**Background**
Households in Australia and New Zealand want a microwave oven for the kitchen worktop. It must heat a family's dishes quickly and defrost meat without cooking its edges. People open it with one hand, often with a dish in the other. The maker presses sheet steel and moulds plastics.

**Goals**
- At least 1000 W of microwaves to the food. Low settings heat steadily, not in full-power bursts.
- Even heating without the user turning the dish.
- A cavity of at least 38 litres that takes a 280 mm dinner plate, standing flat, and a dish 170 mm high.
- Dish and food up to 4 kg.
- The food can be seen while it cooks.
- The door opens with at most 40 N, wherever the user's finger or hand is meant to act, but stays shut against a 50 N pull at its free edge.
- A half-litre spill stays in the cavity and out of the works.

**Constraints**
- 200,000 ovens a year.
- At most 620 mm wide, 550 mm deep and 340 mm high over everything but the cord; at most 17 kg.
- 230 to 240 V, 50 Hz, from a 10 A socket to AS/NZS 3112.
- Runs of 30 minutes in kitchen air of up to 35 °C.
- Microwave leakage of at most 50 W/m² at 50 mm from any surface. One stuck door switch must not leave the oven able to run with the door open.
- With the door open, a child's finger (IEC 61032 probe 18, 8.6 mm) must not reach live parts.
- The shut door carries 100 N pressed down on its top at the free end.
- The paint line coats welded assemblies whole. Moulds should open in a straight line; a side slide needs a reason of its own.

# The design

## What the numbers ask for

A magnetron turns about 70% of its input into microwaves. A stock 1200 W tube therefore takes 1200 / 0.7 = 1710 W, and about 2000 W at the plug: 2000 / 230 = 8.7 A, inside the 10 A socket. Some 510 W stays in the tube as heat.

The door has three load cases: 100 N down at its free end, a 50 N pull, and a 40 N push to open it.

## Four choices that fix the layout

| Choice | Option | At the brief's limits | Result |
|---|---|---|---|
| Tube supply | Iron transformer | About 5 kg, which takes the oven to some 18.5 kg; lower settings come in bursts | Loses |
| | Inverter | Ferrite transformer of 0.33 kg; power varies steadily | Chosen |
| Even heating | Stirrer over a flat floor | Fits under 340 mm, but half a litre on a flat floor stands 2.6 mm deep against the spot-welded seams | Loses |
| | Turntable | Its sunk track is also the sump | Chosen |
| Door seal | Spring fingers | 1.28 m of edge at 10 mm pitch and 1 N each needs about 130 N to close | Loses |
| | Choke groove | Needs no contact force | Chosen |
| Opening | Pull handle on a plain catch | Cannot hold 50 N and yet open at 40 N | Loses |
| | Push button that lifts hooks | Holding and opening are separate | Chosen |

The cavity is 418 × 453 × 228 mm, or 43 litres. It stands to the left. Between its right wall and the cover 111 mm remain, behind the control panel. Magnetron, fan and inverter go there. Behind the cavity they would shorten it, while the controls would still need their width at the front.

## A door that seals without pressing

The door's steel land lies on the front frame with only paint between them and overlaps the mouth by 8.8 mm of flat sheet. Outside it runs a groove 13 mm wide. From the comb that closes it, the way up and across is 17.5 + 13 = 30.5 mm, close to a quarter of the 122 mm wavelength. The comb's teeth, at 24 mm pitch, end 3 mm from the inner wall, and that gap sets the tuning. A screen with 2 mm holes is meant to let the food be seen.

The door hangs on 5 mm pins in 3 mm S355 brackets, 265 mm apart. The 100 N load gives 100 × 465 / 265 = 175 N sideways at each pin. The lower bracket also carries the 100 N on a neck of 3 × 8.9 mm: 100 × 17 / 13.4 = 127 MPa in bending. The 175 N, 4.5 mm off the neck's middle, adds 175 / 26.7 + 175 × 4.5 / 39.6 = 26 MPa, and the door's own weight some more, against a yield of 355.

## Holding at 50 N, letting go below 40 N

A sliding acetal key carries two hooks. Its spring pulls 0.42 N/mm × 19 mm = 8 N. Each barb starts with a 45° slope that draws the door in, followed by an upright face that a pull cannot climb.

The button rocks a forked lever, which lifts a second lever under the lower hook. The hooks must rise 3.9 mm, where the spring pulls 9.6 N. The button pushes 20.4 mm from the pivot and the lift acts at 25.7 mm, so the finger feels 9.6 × 25.7 / 20.4 = 12 N, plus about 4 N from the return spring. With friction I estimate 20 N at the middle and 33 N at a corner.

The hooks also work three switches. The primary breaks the live wire and the secondary stops the controller's relay. The monitor shorts the supply and blows the fuse if the primary sticks. That short is an estimated 450 A, so the fuse must be ceramic; it isn't in the model yet. The frame's hook slots are 8 mm wide, narrower than the child's finger.

## Turning the dish above its own sump

A 380 mm glass tray clears the side walls by 19 mm and passes the mouth, which is 389 mm wide inside its hems. Three rollers carry the tray, and a lobed coupler only turns it. With 4 kg of food and the 1.1 kg tray the load is 50 N. The motor's 0.3 N·m covers a rolling resistance of 0.3 / (50 × 0.132) = 4.5% of that.

The well is 271 mm across and 10.5 mm deep below the top of the raised shaft boss: π × 135.6² × 10.5 = 0.6 litre.

## Getting 510 W out of the tube

One fan blows into a forked duct, with one branch to the magnetron and one along the inverter. At an estimated 6 l/s through the fins the air warms by 510 / (1.2 × 1000 × 0.006) = 71 K. From 35 °C it leaves at 106 °C, and the tube's cut-out trips at 105 °C. Long runs will probably have to fall back to about 70% power after the first minutes. That is 0.7 × 1200 = 840 W, short of the 1000 W asked. Before release the fan must therefore drive more air through the fins, until 1000 W reach the food throughout 30 minutes at 35 °C; the flow has to be found by test, and it may cost noise and a larger motor. The model still has the weaker fan, with the estimated 6 l/s.

## What each piece is made of

| Pieces | Material | Process and what it asks |
|---|---|---|
| Front frame, rear wall, wrapper, waveguide shelf, latch and hinge seats | DC01, 0.6 to 1.5 mm | Progressive dies; one thickness each, laps that electrodes reach |
| Cavity floor, waveguide hood, door plate | DC01, 0.6 and 0.8 mm | Drawn, then pierced; sloping or rounded walls |
| Choke comb; door screen | DC01, 0.6 mm | Compound die; cluster punch |
| Base | Galvanised DX51D, 0.8 mm | Drawn pan |
| Cover | DC01, 0.6 mm | Louvred, hemmed, bent to a U, painted |
| Hinge brackets, hinge bar; pins | S355; C10C | Stamped; headed |
| Door frame, button; panel | ABS; ABS V0 | Moulded, walls 1.6 to 2.5 mm |
| Door trim, roller ring, impeller | PP | Moulded |
| Fan shroud, fan duct, inverter bracket | PP V0 | Moulded; the duct has one slide, for the window in its end wall that faces the tube's fins |
| Air guide beside the lamp | PBT-GF30 V0 | Moulded |
| Latch key; levers; latch body | Acetal; PA6-GF30; PA6-GF30 V0 | Moulded; the body has windows under its barbs |
| Coupler, rollers | PPS-GF40 | Moulded |
| Windows, film, waveguide cover, thrust washer | PC, PET, PP sheet | Steel-rule die |
| Keypad | PET film | Embossed, trimmed |
| Heat sink; feet | 6063-T6; EPDM | Sawn extrusion; pressed |
| Earth strap; springs; boards | Tinned DC01; spring steel; FR4 | Progressive die; coiled; etched and soldered |

Bought: magnetron, both motors, tray, lamp, switches, cut-outs, key foil, cord, screws and the boards' components.

## Order of assembly

1. Weld wrapper, waveguide, floor, frame, latch seat and rear wall, then paint them as one.
2. Fit turntable motor, magnetron, cut-outs, fan unit, duct and cord, then the parts inside the cavity.
3. Build the door and hang it.
4. Fit the latch. Press the door shut on a 0.3 mm shim, draw the latch back on its slots until the catches meet the barbs, and tighten it.
5. Fit the lamp unit and the panel.
6. Screw on the base with the inverter and connect the harness.
7. Slide the cover on from behind. Test earthing, interlocks and leakage.

## Check against the brief

- **Size:** met, 561 × 498 × 304 mm over louvres, screw heads and cord bush, against 620 × 550 × 340 mm.
- **Mass:** not shown yet; 14.5 kg is planned against 17 kg, and the pieces' masses have to be added up before release.
- **Cavity:** met, 43 litres against 38. The tray is flat over nearly 320 mm for the 280 mm plate, and 190 mm remain between its rim and the top of the mouth for the 170 mm dish.
- **4 kg of food, even heating:** to be tested.
- **1000 W, steady low settings:** to be tested; about 1200 W expected from the tube, somewhat less in the food, and only for the first minutes.
- **10 A socket:** to be tested; the sum gives 8.7 A.
- **30 minutes at 35 °C:** not met at 1000 W; about 840 W is left at the tube. This is the weakest point; the 105 °C cut-out may trip at steady full power.
- **Leakage:** to be tested. The groove's tuning has to be measured on a built oven.
- **Stuck switch:** to be tested; the monitor covers it only once the fuse is fitted.
- **Child's finger:** met, 8 mm slots against 8.6 mm.
- **Opening force:** to be tested; 33 N expected at the worst corner.
- **50 N pull, 100 N on the door:** to be tested; the hinge sum leaves a factor of about two.
- **Half-litre spill:** shown only for what reaches the well, 0.6 litre; what lands in the cavity's flat corners can stand against the spot-welded seams and is still to be tested. If they leak, they must be sealed.
- **Seeing the food:** to be judged on a built oven, through window and screen; 2 mm holes at 4 mm pitch leave π × 1² / 4² = 20% open. If that is too dark, the holes must sit closer.

One trade-off and one further open point remain. The door is free after about 4 of the button's 7 mm, so a half push opens it. The cover's top is flat 0.6 mm sheet: 100 N at its middle sinks it an estimated 3 to 5 mm and brings it to about yield. It is no shelf, yet people will load it. Before release the top needs stiffening beads or thicker sheet.

design.py (build123d, millimetres) builds the pieces and their assembly, and ends with product, the parts list, where each made piece names the folder of its shop programs. Its other words: bodies: what moves as one, the first standing still; joins: how the copies of a body hold; joints: a tree, each at 0 in the pose drawn; stops: copies that meet at the end of a range; couples: gears, screws, belts and cables; followers: pushed along until they touch; springs: their two ends; cables: drawn only; order: each copy with the way it comes from, and how far; show: about six seconds of the product at work; planet: wheels on a carrier; carries: the load of its use; yearly: how many are made in a year; spec: the ratings, loads, sizes and flows of such a product. Part 1 of 3:

FILE: design.py
"""Countertop inverter microwave oven. The front frame's face is y = 0; moulded and pressed pieces are drawn along their own z."""
from functools import cache
from math import copysign, cos, radians, sin, tan

from build123d import *


# Case
WIDTH, BOTTOM, TOP, REAR, CORNER = 555, 24, 304, 454, 7
MID = (BOTTOM + TOP) / 2
THIN, SHEET, WALL, DRAFT = 0.6, 0.8, 2.5, 0.6
HEM_R, HEM, LIP = 0.5, 7, 14
INSET = 2 * (THIN + HEM_R)  # the frame's flanges enter the second fold of the cover's hems
CHASSIS_X, CHASSIS_TOP, CHASSIS_LOW = WIDTH / 2 - INSET, TOP - INSET, BOTTOM + THIN + SHEET
REAR_INSET = 1.8  # the hems slide over the rear wall
LOUVRE = (36, 8, 2)  # length, width, height
LOUVRES = [(82 + 12 * i, z) for i in range(14) for z in (184, 243)]
PIPS = [(249, 157), (215, 155), (200, 136)]
PIP, HEM_PIP, HEM_PIP_AT = (4, 4, 2, 1.2), (10, 3, 1.5, 1.2), (16, 129)  # length, width, radius, height
CLEAR, PILOT, COLLAR = 4.8, 3.2, 1.15  # holes and drawn collars for the 4.2 tapping screws
REAR_SCREWS = [(-267, 100), (267, 50), (267, 275), (-150, 295), (80, 295)]
SIDE_SCREWS, WELD_NUT = [(y, 33.5) for y in (45, 225)], (6, 3.5)  # on the right, into nuts (hole, height) on the base
BASE_SCREWS = [(x, y) for x in (-195, 30, 255) for y in (8.5, REAR - 8)]
PAN, PAN_Z = (532, 406), 12
FEET = [(x, y) for x in (-225, 225) for y in (70, 385)]
HATCH, CLIP_HOLE, BASE_CLIPS = 100, 4.8, [(145, 62), (55, 200)]
FOOT_HOLE, TOOTHED = 8, 0.5  # the toothed washers bite through the paint

# Cavity
CAV_X, CAV_W, FLOOR, CEILING, LAP = -44, 418, 54, 282, 10
CAV_Y, CAV_D = (SHEET + REAR) / 2, REAR - SHEET
SIDE_X = CAV_X + CAV_W / 2 + THIN  # outer face of the right wall
MOUTH, MOUTH_R = (392, 202), 15  # its corners are concentric with the choke's
WELL_R, WELL_Z, DISH_R, BOSS_R, BOSS_Z = 135.6, 42, 204, 10, 52.5  # the well holds 0.6 litre below the shaft's boss
GUIDE_Y, GUIDE_Z, GUIDE_W, GUIDE_H, GUIDE_L = 235, 190, 80, 32, 84  # waveguide for 2450 MHz
ANTENNA_X = 222
MAGNETRON_HOLES = [(x, y) for x in (-17.5, 17.5) for y in (-47.5, 47.5)]
CLIPS = [(GUIDE_Y + y, GUIDE_Z + 25) for y in (-52, 52)]
YOKE_CUTOUT, ROOF_CUTOUT, CUTOUT_PITCH = (40, 0, -25), (100, CAV_Y), 28  # on the magnetron's side and on the cavity
YOKE_HOLES = [Vector(YOKE_CUTOUT) + (0, 0, way * CUTOUT_PITCH / 2) for way in (1, -1)]
SHELF_CLIPS = [(33, y) for y in (72, -72)]
DUCT_Y, DUCT_Z, DUCT_D, DUCT_H, DUCT_L = 70, 160, 80, 44, 90
DUCT_STUDS = [(DUCT_L / 2, way * (DUCT_H / 2 + 9)) for way in (-1, 1)]
LAMP_AT, LAMP_PITCH = 40, 38
TABLE_PITCH, STUD_FLANGE, STUD_L = 60, 1, 10
ROLLER_D, ROLLER_W, TRACK_R, RING_R, AXLE_D = 16, 6, 132, 127, 4
TRAY_D, TRAY_Z = 380, WELL_Z + ROLLER_D
COUPLER_Z, HUB_R, LOBE_W, FLANK, LUG_R = BOSS_Z + 0.5, 9.7, 6.4, 35, 2.3  # hub, lobes and the tray's lugs all slope by FLANK
MOTOR_Z = WELL_Z - THIN - STUD_FLANGE

# Front: one crowned face with one sunk field runs over door and panel
SEAM, GAP = 197, 1
FRONT, SWELL, CROWN = 40, 13, 4
FIELD_DEPTH, FIELD_X, BEVEL = 29, 260, 12
FIELD_LOW, FIELD_HIGH = (74, 70.5), (271, 279)  # at the ends, in the middle
SCOOP = (36, -30)  # where the field's lower slope would run out
PANE, PANE_RIGHT = 2, 190
VIEW_AT, VIEW = (-36, 170), (360, 158)
DOOR_BACK, SWING = 3, 92
HINGE_X, HINGE_Y, PIN_D, PIN_L, PIN_HEAD = -269, -16, 5, 5.5, (7, 1.6)
HINGE_Z, HINGE_PLAY, HINGE_T, BAR_T, SEAT_T = 131, 0.6, 3, 2, 1.5  # the brackets' height from the middle, the door's play between them
BAR_END, STOP_PIN = HINGE_Z - HINGE_PLAY / 2, (-2.8, 11)  # the stop pins' place from the hinge's axis
HINGE_SCREWS, SEAT_W, SEAT_Y, SEAT_L, SEAT_COLLAR = [(-244, 11), (-241, 52)], 28, 32, 56, 1.3
SEAT_X = CAV_X - CAV_W / 2 - THIN - SEAT_T + SEAT_W / 2
SEAT_COLLARS = [Pos(x - SEAT_X, y - SEAT_Y, SEAT_T) for x, y in HINGE_SCREWS]
FRAME_COLLARS = [Location((x, CHASSIS_LOW + SHEET, -y), (-90, 0, 0)) for x, y in BASE_SCREWS[::2]]
WALL_COLLARS = [Location((x, CHASSIS_LOW + SHEET, REAR + SHEET - y), (-90, 0, 0)) for x, y in BASE_SCREWS[1::2]] + [Pos(*at, SHEET) for at in REAR_SCREWS]
CHOKE, CHOKE_R, CHOKE_W, CHOKE_Z = (208, 113), 27, 13, 20.7  # half sizes of its inner wall
LAND_Z, RIM_Z, TOOTH, SLIT = 0.05, 3.2, 24, 6  # only the paint parts the land from the frame
TOOTH_GAP = 3  # between the comb's teeth and the inner wall: it tunes the groove to 2450 MHz
RIM, RIM_BEND, LATCH_RIM = 11, 3.2, 3  # from the choke's outer wall: 7.8 lies flat for each tooth's spot weld, and 3 more beside the latch
RIM_X, RIM_Y, RIM_R = (size + CHOKE_W + RIM for size in (*CHOKE, CHOKE_R))
ELECTRODE, ELECTRODE_AT = 12, (4.5, 111.5)  # it passes the hinge bar to weld the comb's corner teeth
BEND_X, BEND_Y = (half - CHOKE_R for half in CHOKE)
SLITS = [place * Pos(CHOKE_R + CHOKE_W, 0) for place in (  # on the outer wall, along its sides and round its corners
    *[Location((TOOTH * i, way * BEND_Y), way * 90) for i in range(-7, 8) for way in (1, -1)],
    *[Location((way * BEND_X, TOOTH * i), 90 - way * 90) for i in range(-3, 4) for way in (1, -1)],
    *[Location((copysign(BEND_X, cos(radians(a))), copysign(BEND_Y, 180 - a)), a) for a in (22.5 + 45 * i for i in range(8))])]
SHORT_SLIT, SHORT_SLIT_L = (CHOKE[0] + CHOKE_W + 0.5, -2 * TOOTH), 5  # it spares the rim, on which the tooth at the lower hook is welded
RUN_Y = CHOKE[1] + CHOKE_W / 2
DOOR_SCREWS = [(TOOTH * i, y) for i in (-6, 0, 6) for y in (-RUN_Y, RUN_Y)]  # screws and clips pass through slits
TRIM_SNAPS = [(TOOTH * i, y) for i in (-7, -3, 3, 7) for y in (-RUN_Y, RUN_Y)]
TRIM_Z = RIM_Z - THIN
TRIM_CLIP = (5, TRIM_Z, CHOKE_Z + SHEET + 0.25)  # width, root, catch
TRIM_CLIPS = [Location(at, 0 if at[1] > 0 else 180) * Pos(0, 1.95) for at in TRIM_SNAPS]
PORT, SCREEN, FILM = (380, 180), (396, 196), 0.5
MESH_AT, MESH, MESH_D, MESH_PITCH = (VIEW_AT[0] - CAV_X - 1, VIEW_AT[1] - MID), (90, 40), 2, 4

# Latch
KEY_X, KEY_T, KEY_LOW, KEY_HIGH, KEY_BACK, KEY_FRONT, KEY_LIFT, KEY_DROP = 185, 3.5, 76, 250, RIM_Z + SHEET, 13, 9, 1
HOOK_SLOT, HOOK_SLOT_Z = 30, 9  # height, and its middle above a hook
HOOK_SLOT_W = 8  # in the frame: it stops the child's finger of IEC 61032, probe 18
HOOKS, HOOK_H, BARB, CATCH_Y, BARB_Y, RAMP_Y, NOSE_Y = (90, 230), 13, 4.2, 21, 23, 23.6, 33  # once past the catches, the hooks' ramps spring the door ajar
TAKE_UP = 0.3  # a barb's 45 degree root draws the door on to the frame from so far out, with all three switches pressed
BARB_FACE = 2.6  # below the root, down to here, the barb is upright and holds the door against a pull
KEY_SPRING = (135, 55, 19)  # lower end, fitted length, depth in the door
KEY_COIL, BUTTON_COIL = (6, 0.7), (13.6, 0.8)  # outside and wire diameters
SWITCH_L, SWITCH_H, SWITCH_T = 27.8, 15.9, 10.3  # V3 microswitch; holes, plunger and tabs as on the stock 16 A size
SWITCH_HOLES, PLUNGER, PLUNGER_FREE, PRESSED = [(-11.1, 5.15), (11.1, -5.15)], 6.3, 10.75, 1.8  # it trips between 0.8 and 1.6, and bottoms at 2.2
SWITCH_TABS = {"COM": (-9, -16), "NC": (22, 4.5), "NO": (22, -1.5)}
PLUNGER_TOP = PLUNGER_FREE - PRESSED
STROKES = [PRESSED, PRESSED, PRESSED + TAKE_UP]  # the monitor has opened before the key can drop on to the primary
LEVER_AT, LEVER_LOW, LEVER_PIN, POST_D, HUB_L = (76, 72), 66, (23.5, 69.6), 6.5, 16
POST_H = (SWITCH_T - KEY_T) / 2 + HUB_L + 0.3
PRIMARY = Pos((BARB_Y + RAMP_Y) / 2 - PLUNGER, HOOKS[1] - BARB - PLUNGER_TOP)
SECONDARY = Pos(48 - PLUNGER, LEVER_LOW - PLUNGER_TOP)
MONITOR = Pos(NOSE_Y + PLUNGER_TOP - TAKE_UP, HOOKS[0] + HOOK_H - 2 - PLUNGER) * Rot(0, 0, 90)  # stays pressed while the key lifts
SWITCHES = [PRIMARY, SECONDARY, MONITOR]
SWITCH_CLIP, SWITCH_CLIPS = (6, 0, SWITCH_T + 0.2), [place * Pos(1, -SWITCH_H / 2) for place in SWITCHES]
TAB_GUARD = (SWITCH_L / 2 + 0.3, SWITCH_TABS["NC"][0] + 1, SWITCH_H / 2 - 1.5, SWITCH_H / 2)  # a wall between a hook's slot and a switch's mains tabs
LATCH_Y, LATCH_SCREWS, LATCH_SLOT = 5, [(20, 128), (20, 184)], (6.6, 4.6)  # the slots set the latch 1.2 in or out
LATCH_COLLARS = [Pos(*at, -WALL - SEAT_T) for at in LATCH_SCREWS]

# Panel
KEYS_X, KEYS_W = 230, 57
DISPLAY_Z, DISPLAY_H = 244, 25
KEY_ROWS = [(212.5, 18), (189, 14.5), (173, 14.5), (157.5, 14.5)]  # middle, height
DIGITS_Z, DIGITS_PITCH = 90, 16
MEMBRANE, OVERLAY, KEY_RISE = 0.75, 0.254, 0.2  # 10 mil film
SEAT, POCKET = FIELD_DEPTH - MEMBRANE - OVERLAY, (80, DISPLAY_Z + DISPLAY_H / 2)  # of key foil and display window
BUTTON_X, BUTTON_W, BUTTON_LOW, BUTTON_TOP, TRAVEL = 235.5, 58, 28, (57, 52, 48.5), 7
STEM_Z, WELL_FLOOR, SPRING_SEAT = 40, 12, 26
STEM_D, SLEEVE, PUSHER_X = 8.4, (18.5, -16), 23  # the stem runs in a long sleeve, and a pusher at each side works the lever
BUTTON_LEG = (10, -WELL_FLOOR - TRAVEL, 2 - WELL_FLOOR)  # width, root, catch
BUTTON_LEGS = [Location((BUTTON_X + way * BUTTON_W / 2, STEM_Z), (180, 0, -way * 90)) for way in (1, -1)]
PIVOT_Z, PIVOT_D, PIVOT_DEPTH, ROCKER_X, PADDLE = 64, 4, 2.2, (203.2, 254.7), 3
PANEL_SCREWS = [(208, 291), (264, 291), (266, 82)]
TAIL_Z = 226

# Boards, fan and cord
BOARD_T = 1.6
CONTROL, CONTROL_AT, CONTROL_DEPTH = (71, 192), (237, 188), 16
CONTROL_HOLES = [(x, y) for x in (-30, 30) for y in (-91, -6, 91)]
FILTER, FILTER_Z = (92, 70), 94
FILTER_HOLES = [(x, y) for x in (-41, 41) for y in (-30, 30)]
INVERTER, INVERTER_AT, INVERTER_POST = (90, 240), (205, 202), 12
INVERTER_HOLES = [(x, y) for x in (-40, 40) for y in (-115, 8, 115)]
EARTH_HOLE = INVERTER_HOLES[-1]
BRACKET_SCREWS = [(0, -59), (0, 95)]
SINK_AT, SINK_L, SINK_BACK, SINK_SCREWS = (22, -66), 80, 6, (-36, 36)
SINK_STEP = (4, 6)  # its foot stands back from the live legs and their copper
SINK_FOOT = SINK_STEP[0] + SINK_BACK / 2
SINK_HOLES = [(SINK_AT[0] + SINK_FOOT, SINK_AT[1] + y) for y in SINK_SCREWS]
ON_SINK, CASE_T, CASE_HOLE = (-22, 8, 26), 5, 20.25  # rectifier and two transistors
TRANSFORMER_AT, TRANSFORMER_PITCH = (0, 24), 42
CORE, CRADLE, CRADLE_FLOOR = (18, 56, 40), (24, 60, 32), 4  # the ferrite conducts, so it stands on the floor of an insulating cradle
TRANSFORMER_HOLES = [(TRANSFORMER_AT[0] + way * TRANSFORMER_PITCH / 2, TRANSFORMER_AT[1]) for way in (-1, 1)]
BRIDGE_LEGS, IGBT_LEGS = (12.5, 2.5, -5, -12.5), (5.45, 0, -5.45)  # GBJ (+ ~ ~ -) and TO-247 (G C E), from the left of their marked faces
PRIMARY_PINS, LEG_HOLE = [(18, -20), (-18, -20)], 1.7  # TO-247 legs are up to 1.4 x 0.9
LEG_HOLES = [(SINK_AT[0] - CASE_T / 2, SINK_AT[1] + y + leg) for y, legs in zip(ON_SINK, (BRIDGE_LEGS, IGBT_LEGS, IGBT_LEGS)) for leg in legs]
HV_SLOT, HV_SLOTS = (32, 2), [(x, 47) for x in (-14, 14)]  # they part the transformer's high-voltage pins
EARTH_REACH = 28
STRAP_SCREW = (EARTH_HOLE[0], EARTH_HOLE[1] + EARTH_REACH)
FAN_AT, FAN_D, SHROUD, SHROUD_D, FAN_STUDS = (219.5, 397, 130), 94, (104, -54, 134), 57, 48
BLADES, BLADE_PITCH = 5, 28
FAN_SPACER, FAN_STUD_L, SHROUD_SCREWS = 10, 19, [(20, SHROUD[1] - 8), (-30, SHROUD[2] + 8)]
FAN_DUCT_D, FAN_DUCT_STUDS, FAN_DUCT_END = 107.5, [(318, 98), (376, 66)], GUIDE_Y + 40
BLAST = (FAN_DUCT_END, FAN_DUCT_END + 4, 140, 179, 18, 95)  # the duct's window in front of the magnetron's fins
CORD_AT, EARTHS_AT = (248, 279), [(225, 288), (178, 288)]  # the cord's earth has a stud of its own
PLUG_AT = (120, REAR + 30, 17)
MAGNETRON_TABS, FAN_TABS = [(-6, -55, -72), (6, -55, -72)], [(-9, 61, -12), (9, 61, -12)]
LAMP_TABS, CUTOUT_TABS = [(-5, 0, 15), (5, 0, 15)], [(0, -16, 7.5), (0, 16, 7.5)]
CONTROL_TABS = {name: (13 * i, -78) for i, name in enumerate(("N", "L", "inverter", "door", "motors"), -2)}
CONTROL_PLUGS = {"door": (26, -17), "inverter": (-26, -16), "keys": (CONTROL_AT[0] - KEYS_X, TAIL_Z - CONTROL_AT[1] - 8)}
FILTER_TABS = {"L in": (-28, 26), "N in": (28, 26), "earth": (0, -29), "L": (-28, -24), "N": (28, -24)}
INVERTER_TABS = {"L": (4, -95.5), "N": (4, -84.5), "signal": (-38, -101), "F": (-5, 60), "FA": (5, 60)}

LOW = (Align.CENTER, Align.CENTER, Align.MIN)
HIGH = (Align.CENTER, Align.CENTER, Align.MAX)
X, Y, Z = Vector(1, 0, 0), Vector(0, 1, 0), Vector(0, 0, 1)


# Features that several pieces share
def flange(at, out, fold, span, height, t, hem=False):
    """A flange or hem on the sheet's edge whose middle, on the face that it folds toward, is at."""
    r = HEM_R if hem else t
    with BuildPart() as lip:
        with BuildSketch(Plane(at, x_dir=out, z_dir=out.cross(fold))):
            with Locations((0, r)):
                Circle(r + t)
                Circle(r, mode=Mode.SUBTRACT)
                Rectangle(r + t, (r + t) * (1 + hem), align=(Align.MIN, Align.CENTER if hem else Align.MAX), mode=Mode.INTERSECT)
            with Locations((-height, 2 * r) if hem else (r, r)):
                Rectangle(*((height, t) if hem else (t, height - r - t)), align=Align.MIN)
        extrude(amount=span / 2, both=True)
    return lip.part


def emboss(length, width, radius, height):
    with BuildPart() as pad:
        with BuildSketch():
            if length == width == 2 * radius:
                Circle(radius + height)
            elif width == 2 * radius:
                SlotOverall(length + 2 * height, width + 2 * height)
            else:
                RectangleRounded(length + 2 * height, width + 2 * height, radius + height)
        extrude(amount=height, taper=45)
    return pad.part


def louvre(length, width, height):
    with BuildPart() as hood:
        with BuildSketch(Plane.XZ.offset(width / 2)):
            Trapezoid(length, height, 45, align=(Align.CENTER, Align.MIN))
        extrude(amount=-width)
        with BuildSketch(Plane.YZ):
            Polygon((-width / 2, 0), (width / 2, 0), (-width / 2, height))
        extrude(amount=length, both=True, mode=Mode.INTERSECT)
    return hood.part


def rib(x0, x1, y0, y1, root, tip, draft=DRAFT):
    """A drafted block from its root to its tip along z."""
    with BuildPart() as block:
        with BuildSketch(Plane.XY.offset(root)):
            with Locations((min(x0, x1), min(y0, y1))):
                Rectangle(abs(x1 - x0), abs(y1 - y0), align=Align.MIN)
        extrude(amount=tip - root, taper=draft)
    return block.part


def pin(d, root, tip):
    """A drafted round from its root to its tip along z."""
    with BuildPart() as post:
        with BuildSketch(Plane.XY.offset(root)):
            Circle(d / 2)
        extrude(amount=tip - root, taper=DRAFT)
    return post.part


def tube(outer, inner, length):
    with BuildPart() as ring:
        Cylinder(outer / 2, length, align=LOW)
        Hole(inner / 2)
    return ring.part


def snap(width, root, catch, barb=0.7):
    """An arm along z whose barb overhangs toward +y from the height catch."""
    lean = (catch - root) * tan(radians(DRAFT))
    with BuildPart() as arm:
        with BuildSketch(Plane.YZ):
            Polygon((-1.7, root), (-lean, root), (0, catch), (barb, catch), (barb - 0.1, catch + 0.4), (-0.5, catch + 2.4), (2 * lean - 1.6, catch + 2.4))
        extrude(amount=width, both=True)
        add(rib(-width / 2, width / 2, -5, 5, root, catch + 3), mode=Mode.INTERSECT)
    return arm.part


def under_barb(width, root, catch):
    """The window and the room under a snap arm's barb."""
    lean = (catch - root + 4) * tan(radians(DRAFT))
    with BuildPart() as room:
        with BuildSketch(Plane.YZ):
            Polygon((-lean, root - 4), (2.4, root - 4), (1.4, catch), (0, catch))
        extrude(amount=width / 2 + 0.5, both=True)
    return room.part


# Sheet metal
def make_front_frame():
    k = 2 * SHEET
    x, low, high = CHASSIS_X - k, CHASSIS_LOW + k, CHASSIS_TOP - k
    with BuildPart() as frame:
        with BuildSketch():
            with Locations((0, (low + high) / 2)):
                RectangleRounded(2 * x, high - low, 4)
            with Locations((-x, MID + HINGE_Z + 9), (-x, MID - HINGE_Z - 9)):
                Rectangle(110, 20, mode=Mode.SUBTRACT)  # the hinge brackets pass here
            with Locations((CAV_X, MID)):
                RectangleRounded(*MOUTH, MOUTH_R, mode=Mode.SUBTRACT)
            with Locations(*[(KEY_X + 1, z + HOOK_SLOT_Z) for z in HOOKS]):
                RectangleRounded(HOOK_SLOT_W, HOOK_SLOT, 2, mode=Mode.SUBTRACT)
            with Locations((CONTROL_AT[0] - 1, CONTROL_AT[1])):
                RectangleRounded(CONTROL[0] - 5, CONTROL[1] - 6, 4, mode=Mode.SUBTRACT)
            with Locations((sum(ROCKER_X) / 2, 55)):
                RectangleRounded(ROCKER_X[1] - ROCKER_X[0] + 1, 44, 1, mode=Mode.SUBTRACT)
            with Locations((BUTTON_X, 44.5)):
                RectangleRounded(BUTTON_W, 23, 1, mode=Mode.SUBTRACT)
            with Locations(*PANEL_SCREWS):
                Circle(2, mode=Mode.SUBTRACT)
        extrude(amount=-SHEET)
        for way, edge, lip in ((1, high, HEM + 0.8), (-1, low, LIP)):
            add(flange((26, edge, -SHEET), way * Y, -Z, 480, lip, SHEET))
            add(flange((way * x, MID, -SHEET), way * X, -Z, 232, HEM + 0.8, SHEET))
            add(flange((CAV_X, MID + way * MOUTH[1] / 2, -SHEET), -way * Y, -Z, 2 * BEND_X - 4, 5, SHEET, hem=True))  # the mouth is hemmed
            add(flange((CAV_X + way * MOUTH[0] / 2, MID, -SHEET), -way * X, -Z, 2 * BEND_Y - 4, 5, SHEET, hem=True))
        with Locations(*FRAME_COLLARS):
            Cylinder((PILOT + SHEET) / 2, COLLAR, align=LOW)
            Cylinder(PILOT / 2, 3, mode=Mode.SUBTRACT)
    return frame.part

def make_rear_wall():
    k = 2 * SHEET
    x, low, high = CHASSIS_X - REAR_INSET - k, CHASSIS_LOW + k, CHASSIS_TOP - REAR_INSET - k
    with BuildPart() as wall:
        with BuildSketch():
            with Locations((0, (low + high) / 2)):
                RectangleRounded(2 * x, high - low, 4)
            with Locations((FAN_AT[0], FAN_AT[2] + 30)):
                with GridLocations(8, 20, 12, 8):
                    SlotOverall(17, 4.5, rotation=90, mode=Mode.SUBTRACT)  # air inlet
            with Locations(CORD_AT):
                RectangleRounded(12.7, 11.4, 5, mode=Mode.SUBTRACT)
            with Locations(*[(FAN_AT[0] + u, FAN_AT[2] + v) for u, v in SHROUD_SCREWS]):
                Circle(CLEAR / 2, mode=Mode.SUBTRACT)
        extrude(amount=SHEET)
        for way, edge in ((1, high), (-1, low)):
            add(flange((0, edge, SHEET), way * Y, Z, 532, LIP, SHEET))
            add(flange((way * x, MID, SHEET), way * X, Z, 232, LIP, SHEET))
        with Locations(*WALL_COLLARS):
            Cylinder((PILOT + SHEET) / 2, COLLAR, align=LOW)
            Cylinder(PILOT / 2, 3, mode=Mode.SUBTRACT)
    return wall.part

def make_cavity_wrapper():
    k, high, radius = 2 * THIN, CEILING - FLOOR, 3
    half, end = CAV_W / 2 + THIN, CAV_D / 2 - k
    with BuildPart() as wrapper:
        with BuildSketch(Plane.XZ):
            RectangleRounded(2 * half, 2 * (high + THIN), radius + THIN)
            RectangleRounded(CAV_W, 2 * high, radius, mode=Mode.SUBTRACT)
            with Locations((0, k)):
                Rectangle(WIDTH, TOP, align=(Align.CENTER, Align.MIN), mode=Mode.INTERSECT)
        extrude(amount=CAV_D / 2, both=True)
        with GridLocations(1, CAV_D, 1, 2):  # only the corners butt on frame and rear wall
            Box(CAV_W - 78, 2 * k, 2 * TOP, mode=Mode.SUBTRACT)
            Box(WIDTH, 2 * k, 2 * (high - 9), mode=Mode.SUBTRACT)
        for way in (1, -1):  # laps for the welds
            add(flange((way * half, 0, k), -Z, way * X, CAV_D - 8, LAP, THIN))
            add(flange((0, way * end, high + THIN), way * Y, Z, CAV_W - 80, LAP, THIN))
            for side in (1, -1):
                add(flange((side * half, way * end, high / 2 - 2), way * Y, side * X, high - 16, LAP, THIN))
        with BuildSketch(Plane.YZ.shift_origin((0, -CAV_Y, -FLOOR))):
            with Locations((GUIDE_Y, GUIDE_Z + SHEET + GUIDE_H / 2)):
                RectangleRounded(GUIDE_W - 2, GUIDE_H - 2, 3)  # feed opening
            with Locations(*CLIPS):
                Circle(3)
            with Locations((DUCT_Y + DUCT_L / 2, DUCT_Z)):
                with GridLocations(7, 7, 11, 5):
                    Circle(2)  # air and light come in
        extrude(amount=half + 1, mode=Mode.SUBTRACT)
        with BuildSketch(Plane.YZ.shift_origin((0, -CAV_Y, -FLOOR))):
            with Locations((160, 235)):
                with GridLocations(7, 7, 16, 5):
                    Circle(2)  # steam goes out
        extrude(amount=-half - 1, mode=Mode.SUBTRACT)
    return wrapper.part


def floor_form(t):
    """All that lies below the cavity floor's upper face, less t."""
    with BuildPart() as form:
        with Locations((0, 0, -t)):
            Box(WIDTH, CAV_D - 2 * t, 40, align=HIGH)
        fillet(form.edges().filter_by(Axis.X).group_by(Axis.Z)[-1], 2.4 - t)
        with BuildSketch(Plane.XZ.shift_origin((0, 0, -FLOOR))):  # a dish drains into the well, whose sloping wall centres the rollers
            Polygon((0, BOSS_Z), (BOSS_R, BOSS_Z), (23, WELL_Z), (WELL_R, WELL_Z), (WELL_R + 7, FLOOR - 3), (DISH_R, FLOOR), (DISH_R + 9, FLOOR), (DISH_R + 9, TOP), (0, TOP))
            fillet(vertices().filter_by(lambda v: 0 < v.X <= DISH_R), 2.6)
            offset(amount=t, kind=Kind.INTERSECTION)
            Rectangle(WIDTH, 3 * TOP, align=(Align.MIN, Align.CENTER), mode=Mode.INTERSECT)
        revolve(axis=Axis.Z, mode=Mode.SUBTRACT)
    return form.part


def make_cavity_floor():
    with BuildPart() as floor:
        add(floor_form(0))
        add(floor_form(THIN), mode=Mode.SUBTRACT)
        Box(CAV_W + 2 * LAP, CAV_D + 2, 2 * (FLOOR - WELL_Z + 1), mode=Mode.INTERSECT)
        Cylinder(6.25, 40, mode=Mode.SUBTRACT)
    return floor.part


def make_waveguide_shelf():
    k, start = 2 * SHEET, SIDE_X - ANTENNA_X
    with BuildPart() as shelf:
        with BuildSketch():
            with Locations((start + k, 0)):
                Rectangle(GUIDE_L + 11, 160, align=(Align.MIN, Align.CENTER))
            fillet(vertices().group_by(Axis.X)[-1], 4)
            Circle(9.5, mode=Mode.SUBTRACT)
            with Locations(*MAGNETRON_HOLES):
                Circle(2.25, mode=Mode.SUBTRACT)
            with Locations(*SHELF_CLIPS):
                Circle(CLIP_HOLE / 2, mode=Mode.SUBTRACT)
        extrude(amount=SHEET)
        add(flange((start + k, -6.5, 0), -X, -Z, 92, LIP, SHEET))
    return shelf.part


def hood_form(t):
    """All that lies below the waveguide hood's inner face, plus t."""
    with BuildPart() as form:
        with Locations((0, 0, t)):
            Box(300, 220, 15, align=HIGH)
        with BuildSketch(Plane.XY.offset(t)):
            with Locations((SIDE_X - ANTENNA_X + GUIDE_L - 55, 0)):
                RectangleRounded(110 + 2 * t, GUIDE_W + 2 * t, 14 + t)
        extrude(amount=GUIDE_H)
        _, rim, top = form.faces().filter_by(Axis.Z).sort_by(Axis.Z)
        fillet(top.edges(), 4 + t)
        fillet(rim.inner_wires()[0].edges(), 3.2 - t)
    return form.part


def make_waveguide_hood():
    with BuildPart() as hood:
        add(hood_form(SHEET))
        add(hood_form(0), mode=Mode.SUBTRACT)
        with BuildSketch():
            with Locations((SIDE_X - ANTENNA_X, 0)):
                Rectangle(GUIDE_L + 12, GUIDE_W + 30, align=(Align.MIN, Align.CENTER))
            fillet(vertices().group_by(Axis.X)[-1], 12)
            with Locations(*MAGNETRON_HOLES):
                Circle(2.25, mode=Mode.SUBTRACT)
        extrude(amount=2 * GUIDE_H, mode=Mode.INTERSECT)
    return hood.part


def base_form(t):
    """All that lies above the base's lower face, less t."""
    rim, less = BOTTOM + THIN + t, t * tan(radians(22.5))
    with BuildPart() as form:
        with Locations((0, 0, rim)):
            Box(WIDTH - 2 * (THIN + t), REAR + 60, 40, align=LOW)
        fillet(form.edges().filter_by(Axis.Y).group_by(Axis.Z)[0], 2.6 - t)
        with BuildSketch(Plane.XY.offset(rim)):
            RectangleRounded(PAN[0] - 2 * less, PAN[1] - 2 * less, 40 - less)
        extrude(amount=PAN_Z + t - rim, taper=45)
        fillet(form.faces().sort_by(Axis.Z)[0].edges(), 5 - t)
        fillet(form.faces().filter_by(Axis.Z).sort_by(Axis.Z)[1].inner_wires()[0].edges(), 4 + t)
    return form.part


def make_base():
    inverter = [(INVERTER_AT[0] + x, INVERTER_AT[1] + y) for x, y in BRACKET_SCREWS + [STRAP_SCREW]]
    with BuildPart() as base:
        add(base_form(0))
        add(base_form(SHEET), mode=Mode.SUBTRACT)
        Box(WIDTH, CAV_D - 1, 80, mode=Mode.INTERSECT)
        with BuildSketch(Plane.XY.shift_origin((0, -CAV_Y, 0))):
            with Locations(*BASE_SCREWS, *inverter):
                Circle(CLEAR / 2)
            with Locations(*FEET):
                Circle(FOOT_HOLE / 2)
            with Locations(*BASE_CLIPS):
                Circle(CLIP_HOLE / 2)
            with Locations((-30, 105)):
                with GridLocations(14, 40, 24, 3):
                    SlotOverall(30, 4, rotation=90)  # air outlet
            with Locations((CAV_X, CAV_Y)):
                with PolarLocations(HATCH / 2, 4):
                    SlotOverall(HATCH - 5, 3, rotation=90)  # the turntable motor's hatch, snipped out at its corners
        extrude(amount=30, mode=Mode.SUBTRACT)
        with Locations(*[(WIDTH / 2, y - CAV_Y, z) for y, z in SIDE_SCREWS]):
            Cylinder(WELD_NUT[0] / 2, 6, rotation=(0, 90, 0), mode=Mode.SUBTRACT)
    return base.part


def make_cover():
    k, half, front, back = 2 * THIN, WIDTH / 2 - THIN, THIN + HEM_R, REAR + SHEET - THIN
    with BuildPart() as cover:
        with BuildSketch(Plane.XZ.offset(-front)):
            RectangleRounded(WIDTH, 2 * TOP, CORNER)
            RectangleRounded(2 * half, 2 * (TOP - THIN), CORNER - THIN, mode=Mode.SUBTRACT)
            with Locations((0, BOTTOM + k)):
                Rectangle(WIDTH + 2, TOP, align=(Align.CENTER, Align.MIN), mode=Mode.INTERSECT)
        extrude(amount=front - back)
        add(flange((0, front, TOP - THIN), -Y, -Z, WIDTH - 24, HEM, THIN, hem=True))
        add(flange((0, front + HEM, CHASSIS_TOP), Y, -Z, 430, HEM - 1.5, THIN, hem=True))  # the second folds hook on the frame
        add(flange((0, back, TOP - THIN), Y, -Z, WIDTH - 36, 16, THIN))
        for way in (1, -1):
            add(flange((way * half, front, MID + 4), -Y, -way * X, 248, HEM, THIN, hem=True))
            add(flange((way * CHASSIS_X, front + HEM, MID + 4), Y, -way * X, 240, HEM - 1.5, THIN, hem=True))
            add(flange((way * half, back, MID), Y, -way * X, 244, 17, THIN))
            add(flange((way * half, CAV_Y, BOTTOM + k), -Z, -way * X, REAR - 36, LAP, THIN))
        forms = [(louvre(*LOUVRE), LOUVRES), (emboss(*PIP), PIPS), (emboss(*HEM_PIP), [HEM_PIP_AT])]
        for form, places in forms:
            with Locations(*[Plane((-WIDTH / 2, y, z), x_dir=-Z, z_dir=-X).location for y, z in places]):
                add(form)
                with Locations((0, 0, -THIN)):
                    add(form, mode=Mode.SUBTRACT)
        with Locations(*[(x, back, z) for x, z in REAR_SCREWS]):
            Cylinder(CLEAR / 2, 6, rotation=(90, 0, 0), mode=Mode.SUBTRACT)
        with Locations(*[(half, y, z) for y, z in SIDE_SCREWS]):
            Cylinder(CLEAR / 2, 6, rotation=(0, 90, 0), mode=Mode.SUBTRACT)
    return cover.part


def hinge_seat(height, legs):
    """A channel that carries a hinge bracket on its back. Each leg ends in a foot at height, or runs on down the cavity's wall."""
    k = 2 * SEAT_T
    with BuildPart() as seat:
        Box(SEAT_W - 2 * k, SEAT_L, SEAT_T, align=LOW)
        for way, foot in zip((-1, 1), legs):
            add(flange((way * (SEAT_W / 2 - k), 0, SEAT_T), way * X, Z, SEAT_L, height - k if foot else height + 20, SEAT_T))
            if foot:
                add(flange((way * SEAT_W / 2, 0, height - k), Z, way * X, SEAT_L, 9.5, SEAT_T))
        with Locations(*SEAT_COLLARS):
            Cylinder((PILOT + SEAT_T) / 2, SEAT_COLLAR, align=LOW)
            Cylinder(PILOT / 2, 6, mode=Mode.SUBTRACT)
    return seat.part


def make_upper_seat():
    return mirror(hinge_seat(MID + HINGE_Z - CEILING - THIN, (False, True)), Plane.XY)


def make_lower_seat():
    return hinge_seat(FLOOR - THIN - MID + HINGE_Z, (True, True))


def make_latch_seat():
    """An angle whose foot is welded on the frame's back; the latch body lies on its other leg."""
    k, (screw_y, low), (_, high) = 2 * SEAT_T, *LATCH_SCREWS
    with BuildPart() as seat:
        with Locations((SHEET + k, (low + high) / 2, -WALL)):
            Box(screw_y + 4, high - low + 20, SEAT_T, align=(Align.MIN, Align.CENTER, Align.MAX))
            add(flange((0, 0, 0), -X, Z, high - low + 20, LIP, SEAT_T))
        with Locations(*LATCH_COLLARS):
            Cylinder((PILOT + SEAT_T) / 2, SEAT_COLLAR, align=HIGH)
            Cylinder(PILOT / 2, 6, mode=Mode.SUBTRACT)
    return seat.part


def make_hinge_bracket():
    stop = STOP_PIN[1] * cos(radians(SWING)) - STOP_PIN[0] * sin(radians(SWING)) - PIN_D / 2  # the open door's stop pin meets this edge
    with BuildPart() as bracket:
        with BuildSketch():
            Polygon((-5.4, -5.4), (2, -5.4), (6, -9), (39, -9), (39, 76), (17, 76), (17, stop), (7.5, stop), (5, 5.4), (-5.4, 5.4))
            fillet(vertices().group_by(Axis.X)[0], 5)
            fillet(vertices().filter_by(lambda v: v.X > 1 and v.Y > -6 or v.X > 30), 2)
            Circle(PIN_D / 2 + 0.1, mode=Mode.SUBTRACT)
            with Locations(*[(x - HINGE_X, y - HINGE_Y) for x, y in HINGE_SCREWS]):
                Circle(CLEAR / 2, mode=Mode.SUBTRACT)
        extrude(amount=HINGE_T)
    return bracket.part


def make_hinge_bar():
    k, front, left, right = 2 * BAR_T, CHOKE_Z + SHEET, STOP_PIN[0] - PIN_D / 2, 43
    with BuildPart() as bar:
        with BuildSketch(Plane.XY.offset(front)):
            # The ends lie on the choke's corners; between them the bar leaves the rim open to the electrode
            Polygon((4, 0), (18, 0), (18, 90), (right, 112), (right, BAR_END - k), (left, BAR_END - k), (left, 100), (4, 90), align=None)
            with Locations(ELECTRODE_AT):
                Circle(ELECTRODE / 2, mode=Mode.SUBTRACT)
            mirror(about=Plane.XZ)
        extrude(amount=BAR_T)
        for way in (1, -1):
            add(flange(((left + right) / 2, way * (BAR_END - k), front), way * Y, -Z, right - left, 22, BAR_T))
        with BuildSketch(Plane.XZ):
            Polygon((8, 0), (right, 0), (right, front - 6), align=None)
        extrude(amount=TOP, both=True, mode=Mode.SUBTRACT)
        with Locations((0, 0, -HINGE_Y)):
            Cylinder(PIN_D / 2 + 0.05, TOP, rotation=(90, 0, 0), mode=Mode.SUBTRACT)
    return bar.part


def make_hinge_pin():
    with BuildPart() as stud:
        Cylinder(PIN_D / 2, PIN_L, align=LOW)
        chamfer(stud.edges().group_by(Axis.Z)[-1], 0.4)
        Cylinder(PIN_HEAD[0] / 2, PIN_HEAD[1], align=HIGH)
        fillet(stud.edges().group_by(Axis.Z)[0], 0.5)
    return stud.part


def make_stop_pin():
    with BuildPart() as stud:
        Cylinder(PIN_D / 2, PIN_L - BAR_T, align=LOW)
        chamfer(stud.edges().group_by(Axis.Z)[-1], 0.4)
    return stud.part


def choke_form(t):
    """All that lies behind the door plate's inner face, plus t."""
    with BuildPart() as form:
        with Locations((0, 0, RIM_Z + t)):
            Box(WIDTH, TOP + 20, 30, align=HIGH)
        with BuildSketch(Plane.XY.offset(RIM_Z + t)):
            RectangleRounded(*[2 * (half + CHOKE_W + t) for half in CHOKE], CHOKE_R + CHOKE_W + t)
        extrude(amount=CHOKE_Z - RIM_Z)
        with BuildSketch(Plane.XY.offset(LAND_Z + t)):
            RectangleRounded(*[2 * (half - t) for half in CHOKE], CHOKE_R - t)
        extrude(amount=30, mode=Mode.SUBTRACT)
        _, land, rim, crest = form.faces().filter_by(Axis.Z).sort_by(Axis.Z)
        fillet(crest.edges(), 2.4 + t)
        fillet(land.edges() + rim.inner_wires()[0].edges(), RIM_BEND - t)
    return form.part


def rim_outline():
    """The outline of door plate and comb, which is wider on the latch's side."""
    with BuildSketch() as outline:
        with Locations((LATCH_RIM / 2, 0)):
            RectangleRounded(2 * RIM_X + LATCH_RIM, 2 * RIM_Y, RIM_R)
        with Locations((HINGE_X - CAV_X, 0)):
            relief = Polygon((0, 124), (41, HINGE_Z - 0.8), (41, RIM_Y + 1), (0, RIM_Y + 1), align=None, mode=Mode.SUBTRACT)  # room for the hinges
        mirror(relief, about=Plane.XZ, mode=Mode.SUBTRACT)
        with Locations(*[(KEY_X - CAV_X + 6, z - MID + HOOK_SLOT_Z) for z in HOOKS]):
            Rectangle(18, HOOK_SLOT, mode=Mode.SUBTRACT)
    return outline.sketch


def make_door_plate():
    with BuildPart() as plate:
        add(choke_form(SHEET))
        add(choke_form(0), mode=Mode.SUBTRACT)
        with BuildSketch(Plane.XY.offset(-1)):
            add(rim_outline())
            with Locations(*[slit * Pos(8, 0) for slit in SLITS if (slit.position - SHORT_SLIT).length > SLIT]):
                Rectangle(20, SLIT, mode=Mode.SUBTRACT)  # the slits part the choke's outer wall into teeth
            with Locations(SHORT_SLIT):
                Rectangle(SHORT_SLIT_L, SLIT, mode=Mode.SUBTRACT)
            RectangleRounded(*PORT, 8, mode=Mode.SUBTRACT)
            with Locations(*DOOR_SCREWS):
                Circle(1.7, mode=Mode.SUBTRACT)
            with Locations(*TRIM_SNAPS):
                RectangleRounded(TRIM_CLIP[0] + 2, 4, 0.5, mode=Mode.SUBTRACT)
        extrude(amount=30, mode=Mode.INTERSECT)
    return plate.part


def make_choke_comb():
    """Welded on the door plate's rim, it carries each tooth back over the groove."""
    with BuildPart() as comb:
        with BuildSketch():
            add(rim_outline())
            RectangleRounded(*[2 * (half + TOOTH_GAP) for half in CHOKE], CHOKE_R + TOOTH_GAP, mode=Mode.SUBTRACT)
            with Locations(*[slit * Pos(-8, 0) for slit in SLITS]):
                Rectangle(20, SLIT, mode=Mode.SUBTRACT)
        extrude(amount=THIN)
    return comb.part


def make_door_screen():
    first = Vector(MESH_AT) - Vector(MESH[0] - 1, MESH[1] - 1) * MESH_PITCH / 2
    holes = [Wire.make_circle(MESH_D / 2, Plane(first + Vector(i + j % 2 / 2, j) * MESH_PITCH)) for i in range(MESH[0]) for j in range(MESH[1])]
    with BuildPart() as screen:
        extrude(Face(Wire.make_rect(*SCREEN), holes), amount=THIN, dir=Z, clean=False)
    return screen.part


def make_earth_strap():
    k, top = 2 * SHEET, INVERTER_POST + BOARD_T + SHEET
    with BuildPart() as strap:
        with Locations((0, EARTH_REACH / 2, top / 2)):
            Box(10, SHEET, top - 2 * k)
        add(flange((0, (EARTH_REACH - SHEET) / 2, top - k), Z, -Y, 10, EARTH_REACH / 2 + 5, SHEET))
        add(flange((0, (EARTH_REACH + SHEET) / 2, k), -Z, Y, 10, EARTH_REACH / 2 + 7, SHEET))
        Cylinder(1.7, 3 * top, mode=Mode.SUBTRACT)
        with Locations((0, EARTH_REACH, SHEET)):
            Cylinder((PILOT + SHEET) / 2, COLLAR, align=LOW)
            Cylinder(PILOT / 2, 3, mode=Mode.SUBTRACT)
    return strap.part


# Door and panel mouldings
def field(depth, grow=0.0, low=FIELD_LOW):
    """The outline of the sunk field: upright ends between two arcs."""
    x = FIELD_X + grow
    with BuildSketch(Plane.XY.offset(depth)) as outline:
        with BuildLine():
            lower = ThreePointArc((-x, low[0] - grow), (0, low[1] - grow), (x, low[0] - grow))
            upper = ThreePointArc((x, FIELD_HIGH[0] + grow), (0, FIELD_HIGH[1] + grow), (-x, FIELD_HIGH[0] + grow))
            Line(lower @ 1, upper @ 0)
            Line(upper @ 1, lower @ 0)
        make_face()
        fillet(vertices(), 9 + grow)
    return outline.sketch.face()


@cache
def fascia(inset=0.0):
    """The solid front of the oven, less inset all round."""
    radius, half = (WIDTH / 2) ** 2 / (2 * CROWN), TOP - MID + 3
    with BuildPart() as front:
        with BuildSketch(Plane(Pos(0, 0, FRONT - radius) * Rot(0, -2, 0) * Plane.YZ.location)):
            with BuildLine():
                swell = EllipticalCenterArc((MID, radius - SWELL - inset), half, SWELL, 0, arc_size=180)
                Polyline(swell @ 1, (MID - half, radius - 2 * FRONT), (MID + half, radius - 2 * FRONT), swell @ 0)
            make_face()
        revolve(axis=Axis((0, 0, FRONT - radius), Y), revolution_arc=4)
        with BuildSketch(Plane.XY.offset(-2)):
            with Locations((0, MID)):
                RectangleRounded(WIDTH - 2 * inset, TOP - BOTTOM - 2 * inset, CORNER - inset)
        extrude(amount=FRONT + 5, taper=DRAFT, mode=Mode.INTERSECT)
        if not inset:
            fillet(front.faces().sort_by(Axis.Z)[-1].edges(), 2.5)
        scoop = [z + BEVEL for z in SCOOP]
        loft([field(FIELD_DEPTH - inset, 0.4 * inset), field(FIELD_DEPTH + BEVEL - inset, BEVEL + 0.4 * inset, scoop)], ruled=True, mode=Mode.SUBTRACT)
    return front.part


def pane(depth, grow):
    """The window's outline: the field, cut short of the door's edge."""
    return split(field(depth, grow), Plane.YZ.offset(PANE_RIGHT + grow), keep=Keep.BOTTOM, mode=Mode.PRIVATE).face()


def door_body(inset):
    with BuildPart() as body:
        add(fascia(inset))
        add(rib(-WIDTH, SEAM - GAP / 2 - inset, 0, TOP + 20, DOOR_BACK - inset, FRONT + 5), mode=Mode.INTERSECT)
        extrude(pane(FIELD_DEPTH - PANE - inset, 0.4 * inset - 0.1), amount=PANE + 1, dir=Z, mode=Mode.SUBTRACT)  # seat of the window
    return body.part


def rim_rebate():
    """Room for the door plate's rim in the hinge side's wall"""
    return rib(CAV_X - RIM_X - 0.4, HINGE_X, MID - 102, MID + 102, DOOR_BACK, RIM_Z + SHEET + 0.4)

def make_door_frame():
    ledge, side, face = FIELD_DEPTH - PANE - WALL, KEY_T / 2 + 0.1, CHOKE_Z + SHEET
    with BuildPart() as inside:
        with Locations(*[(CAV_X + x, MID + y) for x, y in DOOR_SCREWS]):
            add(pin(6.4, FRONT, face))
            add(pin(2.3, face, face + 8.2), mode=Mode.SUBTRACT)
        for z in (KEY_LOW + 24, KEY_HIGH - 18):  # guides of the latch key
            add(rib(KEY_X - side - 2, KEY_X - side, z - 6, z + 6, ledge + 1, KEY_BACK + 2))
            add(rib(KEY_X + side, KEY_X + side + 2, z - 6, z + 6, ledge + 1, KEY_BACK + 2))
            add(rib(KEY_X - side - 1, KEY_X + side + 1, z - 0.9, z + 0.9, ledge + 1, KEY_FRONT + 0.3))
            add(rib(KEY_X - 6.5, KEY_X - side - 1, z - 0.9, z + 0.9, ledge + 1, KEY_BACK + 3))
            add(rib(KEY_X + side + 1, SEAM, z - 0.9, z + 0.9, ledge + 1, KEY_BACK + 3))
        for end, way in ((KEY_LOW - KEY_DROP, -1), (KEY_HIGH + KEY_LIFT, 1)):  # its stops, each with a gusset
            add(rib(KEY_X - 4, KEY_X + 4, end - way * 0.1, end + way * 1.9, ledge + 1, KEY_BACK + 3))
            add(rib(KEY_X - 1.1, KEY_X + 1.1, end + way * 0.5, end + way * 9, FRONT, KEY_BACK + 4))
        with Locations((KEY_X, KEY_SPRING[0] - 1.95)):
            add(pin(4, ledge + 1, KEY_FRONT + 1.5))  # the spring's lower hook
        add(door_body(WALL / 2), mode=Mode.INTERSECT)
    with BuildPart() as frame:
        add(door_body(0))
        add(door_body(WALL), mode=Mode.SUBTRACT)
        add(rim_rebate(), mode=Mode.SUBTRACT)
        add(inside.part)
        with Locations(VIEW_AT):
            Box(*VIEW, 2 * FRONT, mode=Mode.SUBTRACT)
    return frame.part


def make_window():
    with BuildPart() as window:
        extrude(pane(0, -0.4), amount=PANE, dir=Z)
    return window.part

def make_door_trim():
    with BuildPart() as trim:
        with BuildSketch(Plane.XY.offset(TRIM_Z)):
            with Locations((5.5, 0)):
                RectangleRounded(463, TOP - BOTTOM - 7, 3)
            RectangleRounded(*[2 * half + 0.6 for half in CHOKE], CHOKE_R + 0.3, mode=Mode.SUBTRACT)
            with Locations(*[(-226, way * (HINGE_Z + 4)) for way in (1, -1)]):
                Rectangle(94, 15, mode=Mode.SUBTRACT)  # room for the hinges
            with Locations(*[(KEY_X - CAV_X, z - MID + HOOK_SLOT_Z) for z in HOOKS]):
                RectangleRounded(6, HOOK_SLOT, 1, mode=Mode.SUBTRACT)
        extrude(amount=-2)
        with Locations(*TRIM_CLIPS):
            add(snap(*TRIM_CLIP))
            add(under_barb(*TRIM_CLIP), mode=Mode.SUBTRACT)
    return trim.part


def keypad(depth, grow=0.0):
    """The keypad's outline: the part of the field that lies on the panel."""
    return split(field(depth, grow), Plane.YZ.offset(SEAM + GAP / 2 + 1.5 - grow), mode=Mode.PRIVATE).face()


def button_prism(grow, root, tip):
    left, right = BUTTON_X - BUTTON_W / 2 - grow, BUTTON_X + BUTTON_W / 2 + grow
    with BuildPart() as prism:
        with BuildSketch(Plane.XY.offset(root)):
            with BuildLine():
                top = ThreePointArc(*[(x, z + grow) for x, z in zip((right, BUTTON_X, left), BUTTON_TOP)])
                Polyline(top @ 1, (left, BUTTON_LOW - grow), (right, BUTTON_LOW - grow), top @ 0)
            make_face()
        extrude(amount=tip - root, taper=DRAFT)
    return prism.part


def panel_body(inset):
    with BuildPart() as body:
        add(fascia(inset))
        add(rib(SEAM + GAP / 2 + inset, WIDTH, 0, TOP + 20, -inset, FRONT + 5), mode=Mode.INTERSECT)
        if not inset:
            extrude(keypad(SEAT + MEMBRANE, -0.1), amount=1, dir=Z, mode=Mode.SUBTRACT)
            with Locations((KEYS_X, sum(POCKET) / 2, SEAT)):
                Box(KEYS_W + 0.6, POCKET[1] - POCKET[0] + 0.6, 1, align=LOW, mode=Mode.SUBTRACT)
    return body.part


def make_panel_housing():
    with BuildPart() as inside:
        add(button_prism(2.7, FRONT, WELL_FLOOR - 2))
        with Locations(*PANEL_SCREWS):
            add(pin(7.6, FRONT, 0))
            add(pin(2.9, 0, FRONT), mode=Mode.SUBTRACT)
        with Locations(*[(CONTROL_AT[0] + x, CONTROL_AT[1] + z) for x, z in CONTROL_HOLES]):
            add(pin(6.4, FRONT, CONTROL_DEPTH))
            add(pin(2.3, CONTROL_DEPTH, FRONT), mode=Mode.SUBTRACT)
        for x0, x1, low in ((ROCKER_X[0] - 4.5, ROCKER_X[0], 4.8), (ROCKER_X[1], ROCKER_X[1] + 2.8, 7.5)):
            add(rib(x0, x1, PIVOT_Z - low, PIVOT_Z + 4.8, FRONT, 0))  # cradles of the opening lever
        with Locations((sum(ROCKER_X) / 2 + 0.6, PIVOT_Z)):
            Box(ROCKER_X[1] - ROCKER_X[0] + 8, PIVOT_D + 0.4, 2 * PIVOT_DEPTH, align=LOW, mode=Mode.SUBTRACT)
        add(panel_body(WALL / 2), mode=Mode.INTERSECT)
    with BuildPart() as panel:
        add(panel_body(0))
        add(panel_body(WALL), mode=Mode.SUBTRACT)
        add(inside.part)
        add(button_prism(0.6, FRONT, WELL_FLOOR), mode=Mode.SUBTRACT)
        with Locations((BUTTON_X, STEM_Z)):
            for end in SLEEVE:
                add(pin(STEM_D + 3, WELL_FLOOR - 1, end))
            add(pin(STEM_D + 0.4, FRONT, SLEEVE[1]), mode=Mode.SUBTRACT)
        with BuildSketch(Plane.XY.offset(WELL_FLOOR - 3)):
            with Locations((BUTTON_X, STEM_Z)):
                with GridLocations(BUTTON_W - 9.6, 1, 2, 1):
                    Rectangle(10, 11)  # the button's legs and pushers pass here
        extrude(amount=4, mode=Mode.SUBTRACT)
        with BuildSketch(Plane.XY.offset(SEAT - 4)):
            with Locations((KEYS_X, DISPLAY_Z)):
                Rectangle(KEYS_W - 5, DISPLAY_H - 5)
            with Locations((KEYS_X, TAIL_Z)):
                Rectangle(20, 2.5)
        extrude(amount=5, mode=Mode.SUBTRACT)
    return panel.part


def cross(width, height, thick, tip):
    """Two crossed ribs behind the oven's face."""
    return rib(-width / 2, width / 2, -thick / 2, thick / 2, FRONT, tip) + rib(-thick / 2, thick / 2, -height / 2, height / 2, FRONT, tip)


def make_button():
    with BuildPart() as inside:
        with Locations((BUTTON_X, STEM_Z)):
            add(pin(STEM_D, FRONT, SLEEVE[1]))
            add(cross(15, 15, 1.6, SPRING_SEAT))
            add(pin(4.8, SLEEVE[1], SPRING_SEAT + 2), mode=Mode.SUBTRACT)
            with GridLocations(2 * PUSHER_X, 1, 2, 1):
                add(cross(6, 8, 2, PIVOT_DEPTH + PADDLE / 2))
        add(button_prism(0, 0, FRONT + 1) - fascia(WALL / 2), mode=Mode.SUBTRACT)
    with BuildPart() as hollow:
        add(button_prism(-1.6, WELL_FLOOR + TRAVEL, FRONT))
        add(fascia(WALL), mode=Mode.INTERSECT)
    with BuildPart() as button:
        add(button_prism(0, WELL_FLOOR + TRAVEL, FRONT))
        add(fascia(), mode=Mode.INTERSECT)
        add(hollow.part, mode=Mode.SUBTRACT)
        add(inside.part)
        with Locations(*BUTTON_LEGS):
            add(snap(*BUTTON_LEG, barb=0.9))
    return button.part


def make_opening_lever():
    left, right = ROCKER_X[0] - BUTTON_X + 0.3, ROCKER_X[1] - BUTTON_X - 0.3
    low, inner, outer = STEM_Z - PIVOT_Z - 1, PUSHER_X - 4, PUSHER_X + 4  # the paddle forks round the sleeve
    with BuildPart() as lever:
        with BuildSketch():
            Polygon((left, 0), (left, -16), (-outer, low), (-inner, low), (-7, -16), (7, -16), (inner, low), (outer, low), (outer, -15), (right, -9), (right, 0))
        extrude(amount=PADDLE / 2, both=True)
        with Locations(((left + right) / 2 + 0.5, 0)):
            Cylinder(PIVOT_D / 2, right - left + 7, rotation=(0, 90, 0))
        add(rib(left, left + 3.2, -6, 1.5, 0, -31))  # lifts the latch lever
    return lever.part


def key_pads():
    """Middles and emboss sizes of the 28 keys, row by row."""
    rows = [(3, *row) for row in KEY_ROWS] + [(4, DIGITS_Z + j * DIGITS_PITCH, DIGITS_PITCH) for j in range(4)]
    return [([(KEYS_X + (i + 0.5 - n / 2) * KEYS_W / n, z) for i in range(n)], (KEYS_W / n - 3, high - 3, 1, KEY_RISE)) for n, z, high in rows]


def make_keypad():
    with BuildPart() as pad:
        extrude(keypad(0, -0.4), amount=OVERLAY, dir=Z)
        for places, size in key_pads():
            with Locations(*places):
                with Locations((0, 0, OVERLAY)):
                    add(emboss(*size))
                add(emboss(*size), mode=Mode.SUBTRACT)
        with BuildSketch():
            with Locations((KEYS_X, DISPLAY_Z)):
                RectangleRounded(KEYS_W + 0.4, DISPLAY_H + 0.4, 1.7)
        extrude(amount=2, mode=Mode.SUBTRACT)
    return pad.part


def plate(length, width, radius, thick, holes=(), d=3.2):
    with BuildPart() as sheet:
        with BuildSketch():
            RectangleRounded(length, width, radius)
            if holes:
                with Locations(*holes):
                    Circle(d / 2, mode=Mode.SUBTRACT)
        extrude(amount=thick)
    return sheet.part


def make_display_window():
    return plate(KEYS_W, DISPLAY_H, 1.5, 1)


def make_door_film():
    return plate(PORT[0] - 2, PORT[1] - 2, 7, FILM)


def make_waveguide_cover():
    return plate(122, 60, 6, 1, [(y - GUIDE_Y, z - GUIDE_Z - GUIDE_H / 2) for y, z in CLIPS], 6)


# Latch
def make_latch_key():
    eye, root = (-KEY_SPRING[2], KEY_SPRING[0] + KEY_SPRING[1] + KEY_COIL[1] / 2), 2 * TAKE_UP
    with BuildPart() as key:
        with BuildSketch():
            with Locations((-KEY_FRONT, KEY_LOW)):
                Rectangle(KEY_FRONT - KEY_BACK, KEY_HIGH - KEY_LOW, align=Align.MIN)
            with Locations(*[(0, z) for z in HOOKS]):
                Polygon((-8, 0), (CATCH_Y, 0), (CATCH_Y + root, -root), (CATCH_Y + root, -BARB_FACE), (BARB_Y, -BARB), (RAMP_Y, -BARB), (NOSE_Y, 1), (NOSE_Y, HOOK_H), (-8, HOOK_H))
            with Locations(eye):
                with Locations((-4, 0)):
                    Rectangle(12, 7, align=Align.MIN)
                with Locations((0, 3.2)):
                    Circle(1.2, mode=Mode.SUBTRACT)  # the spring's upper hook
        extrude(amount=KEY_T / 2, both=True)
    return key.part
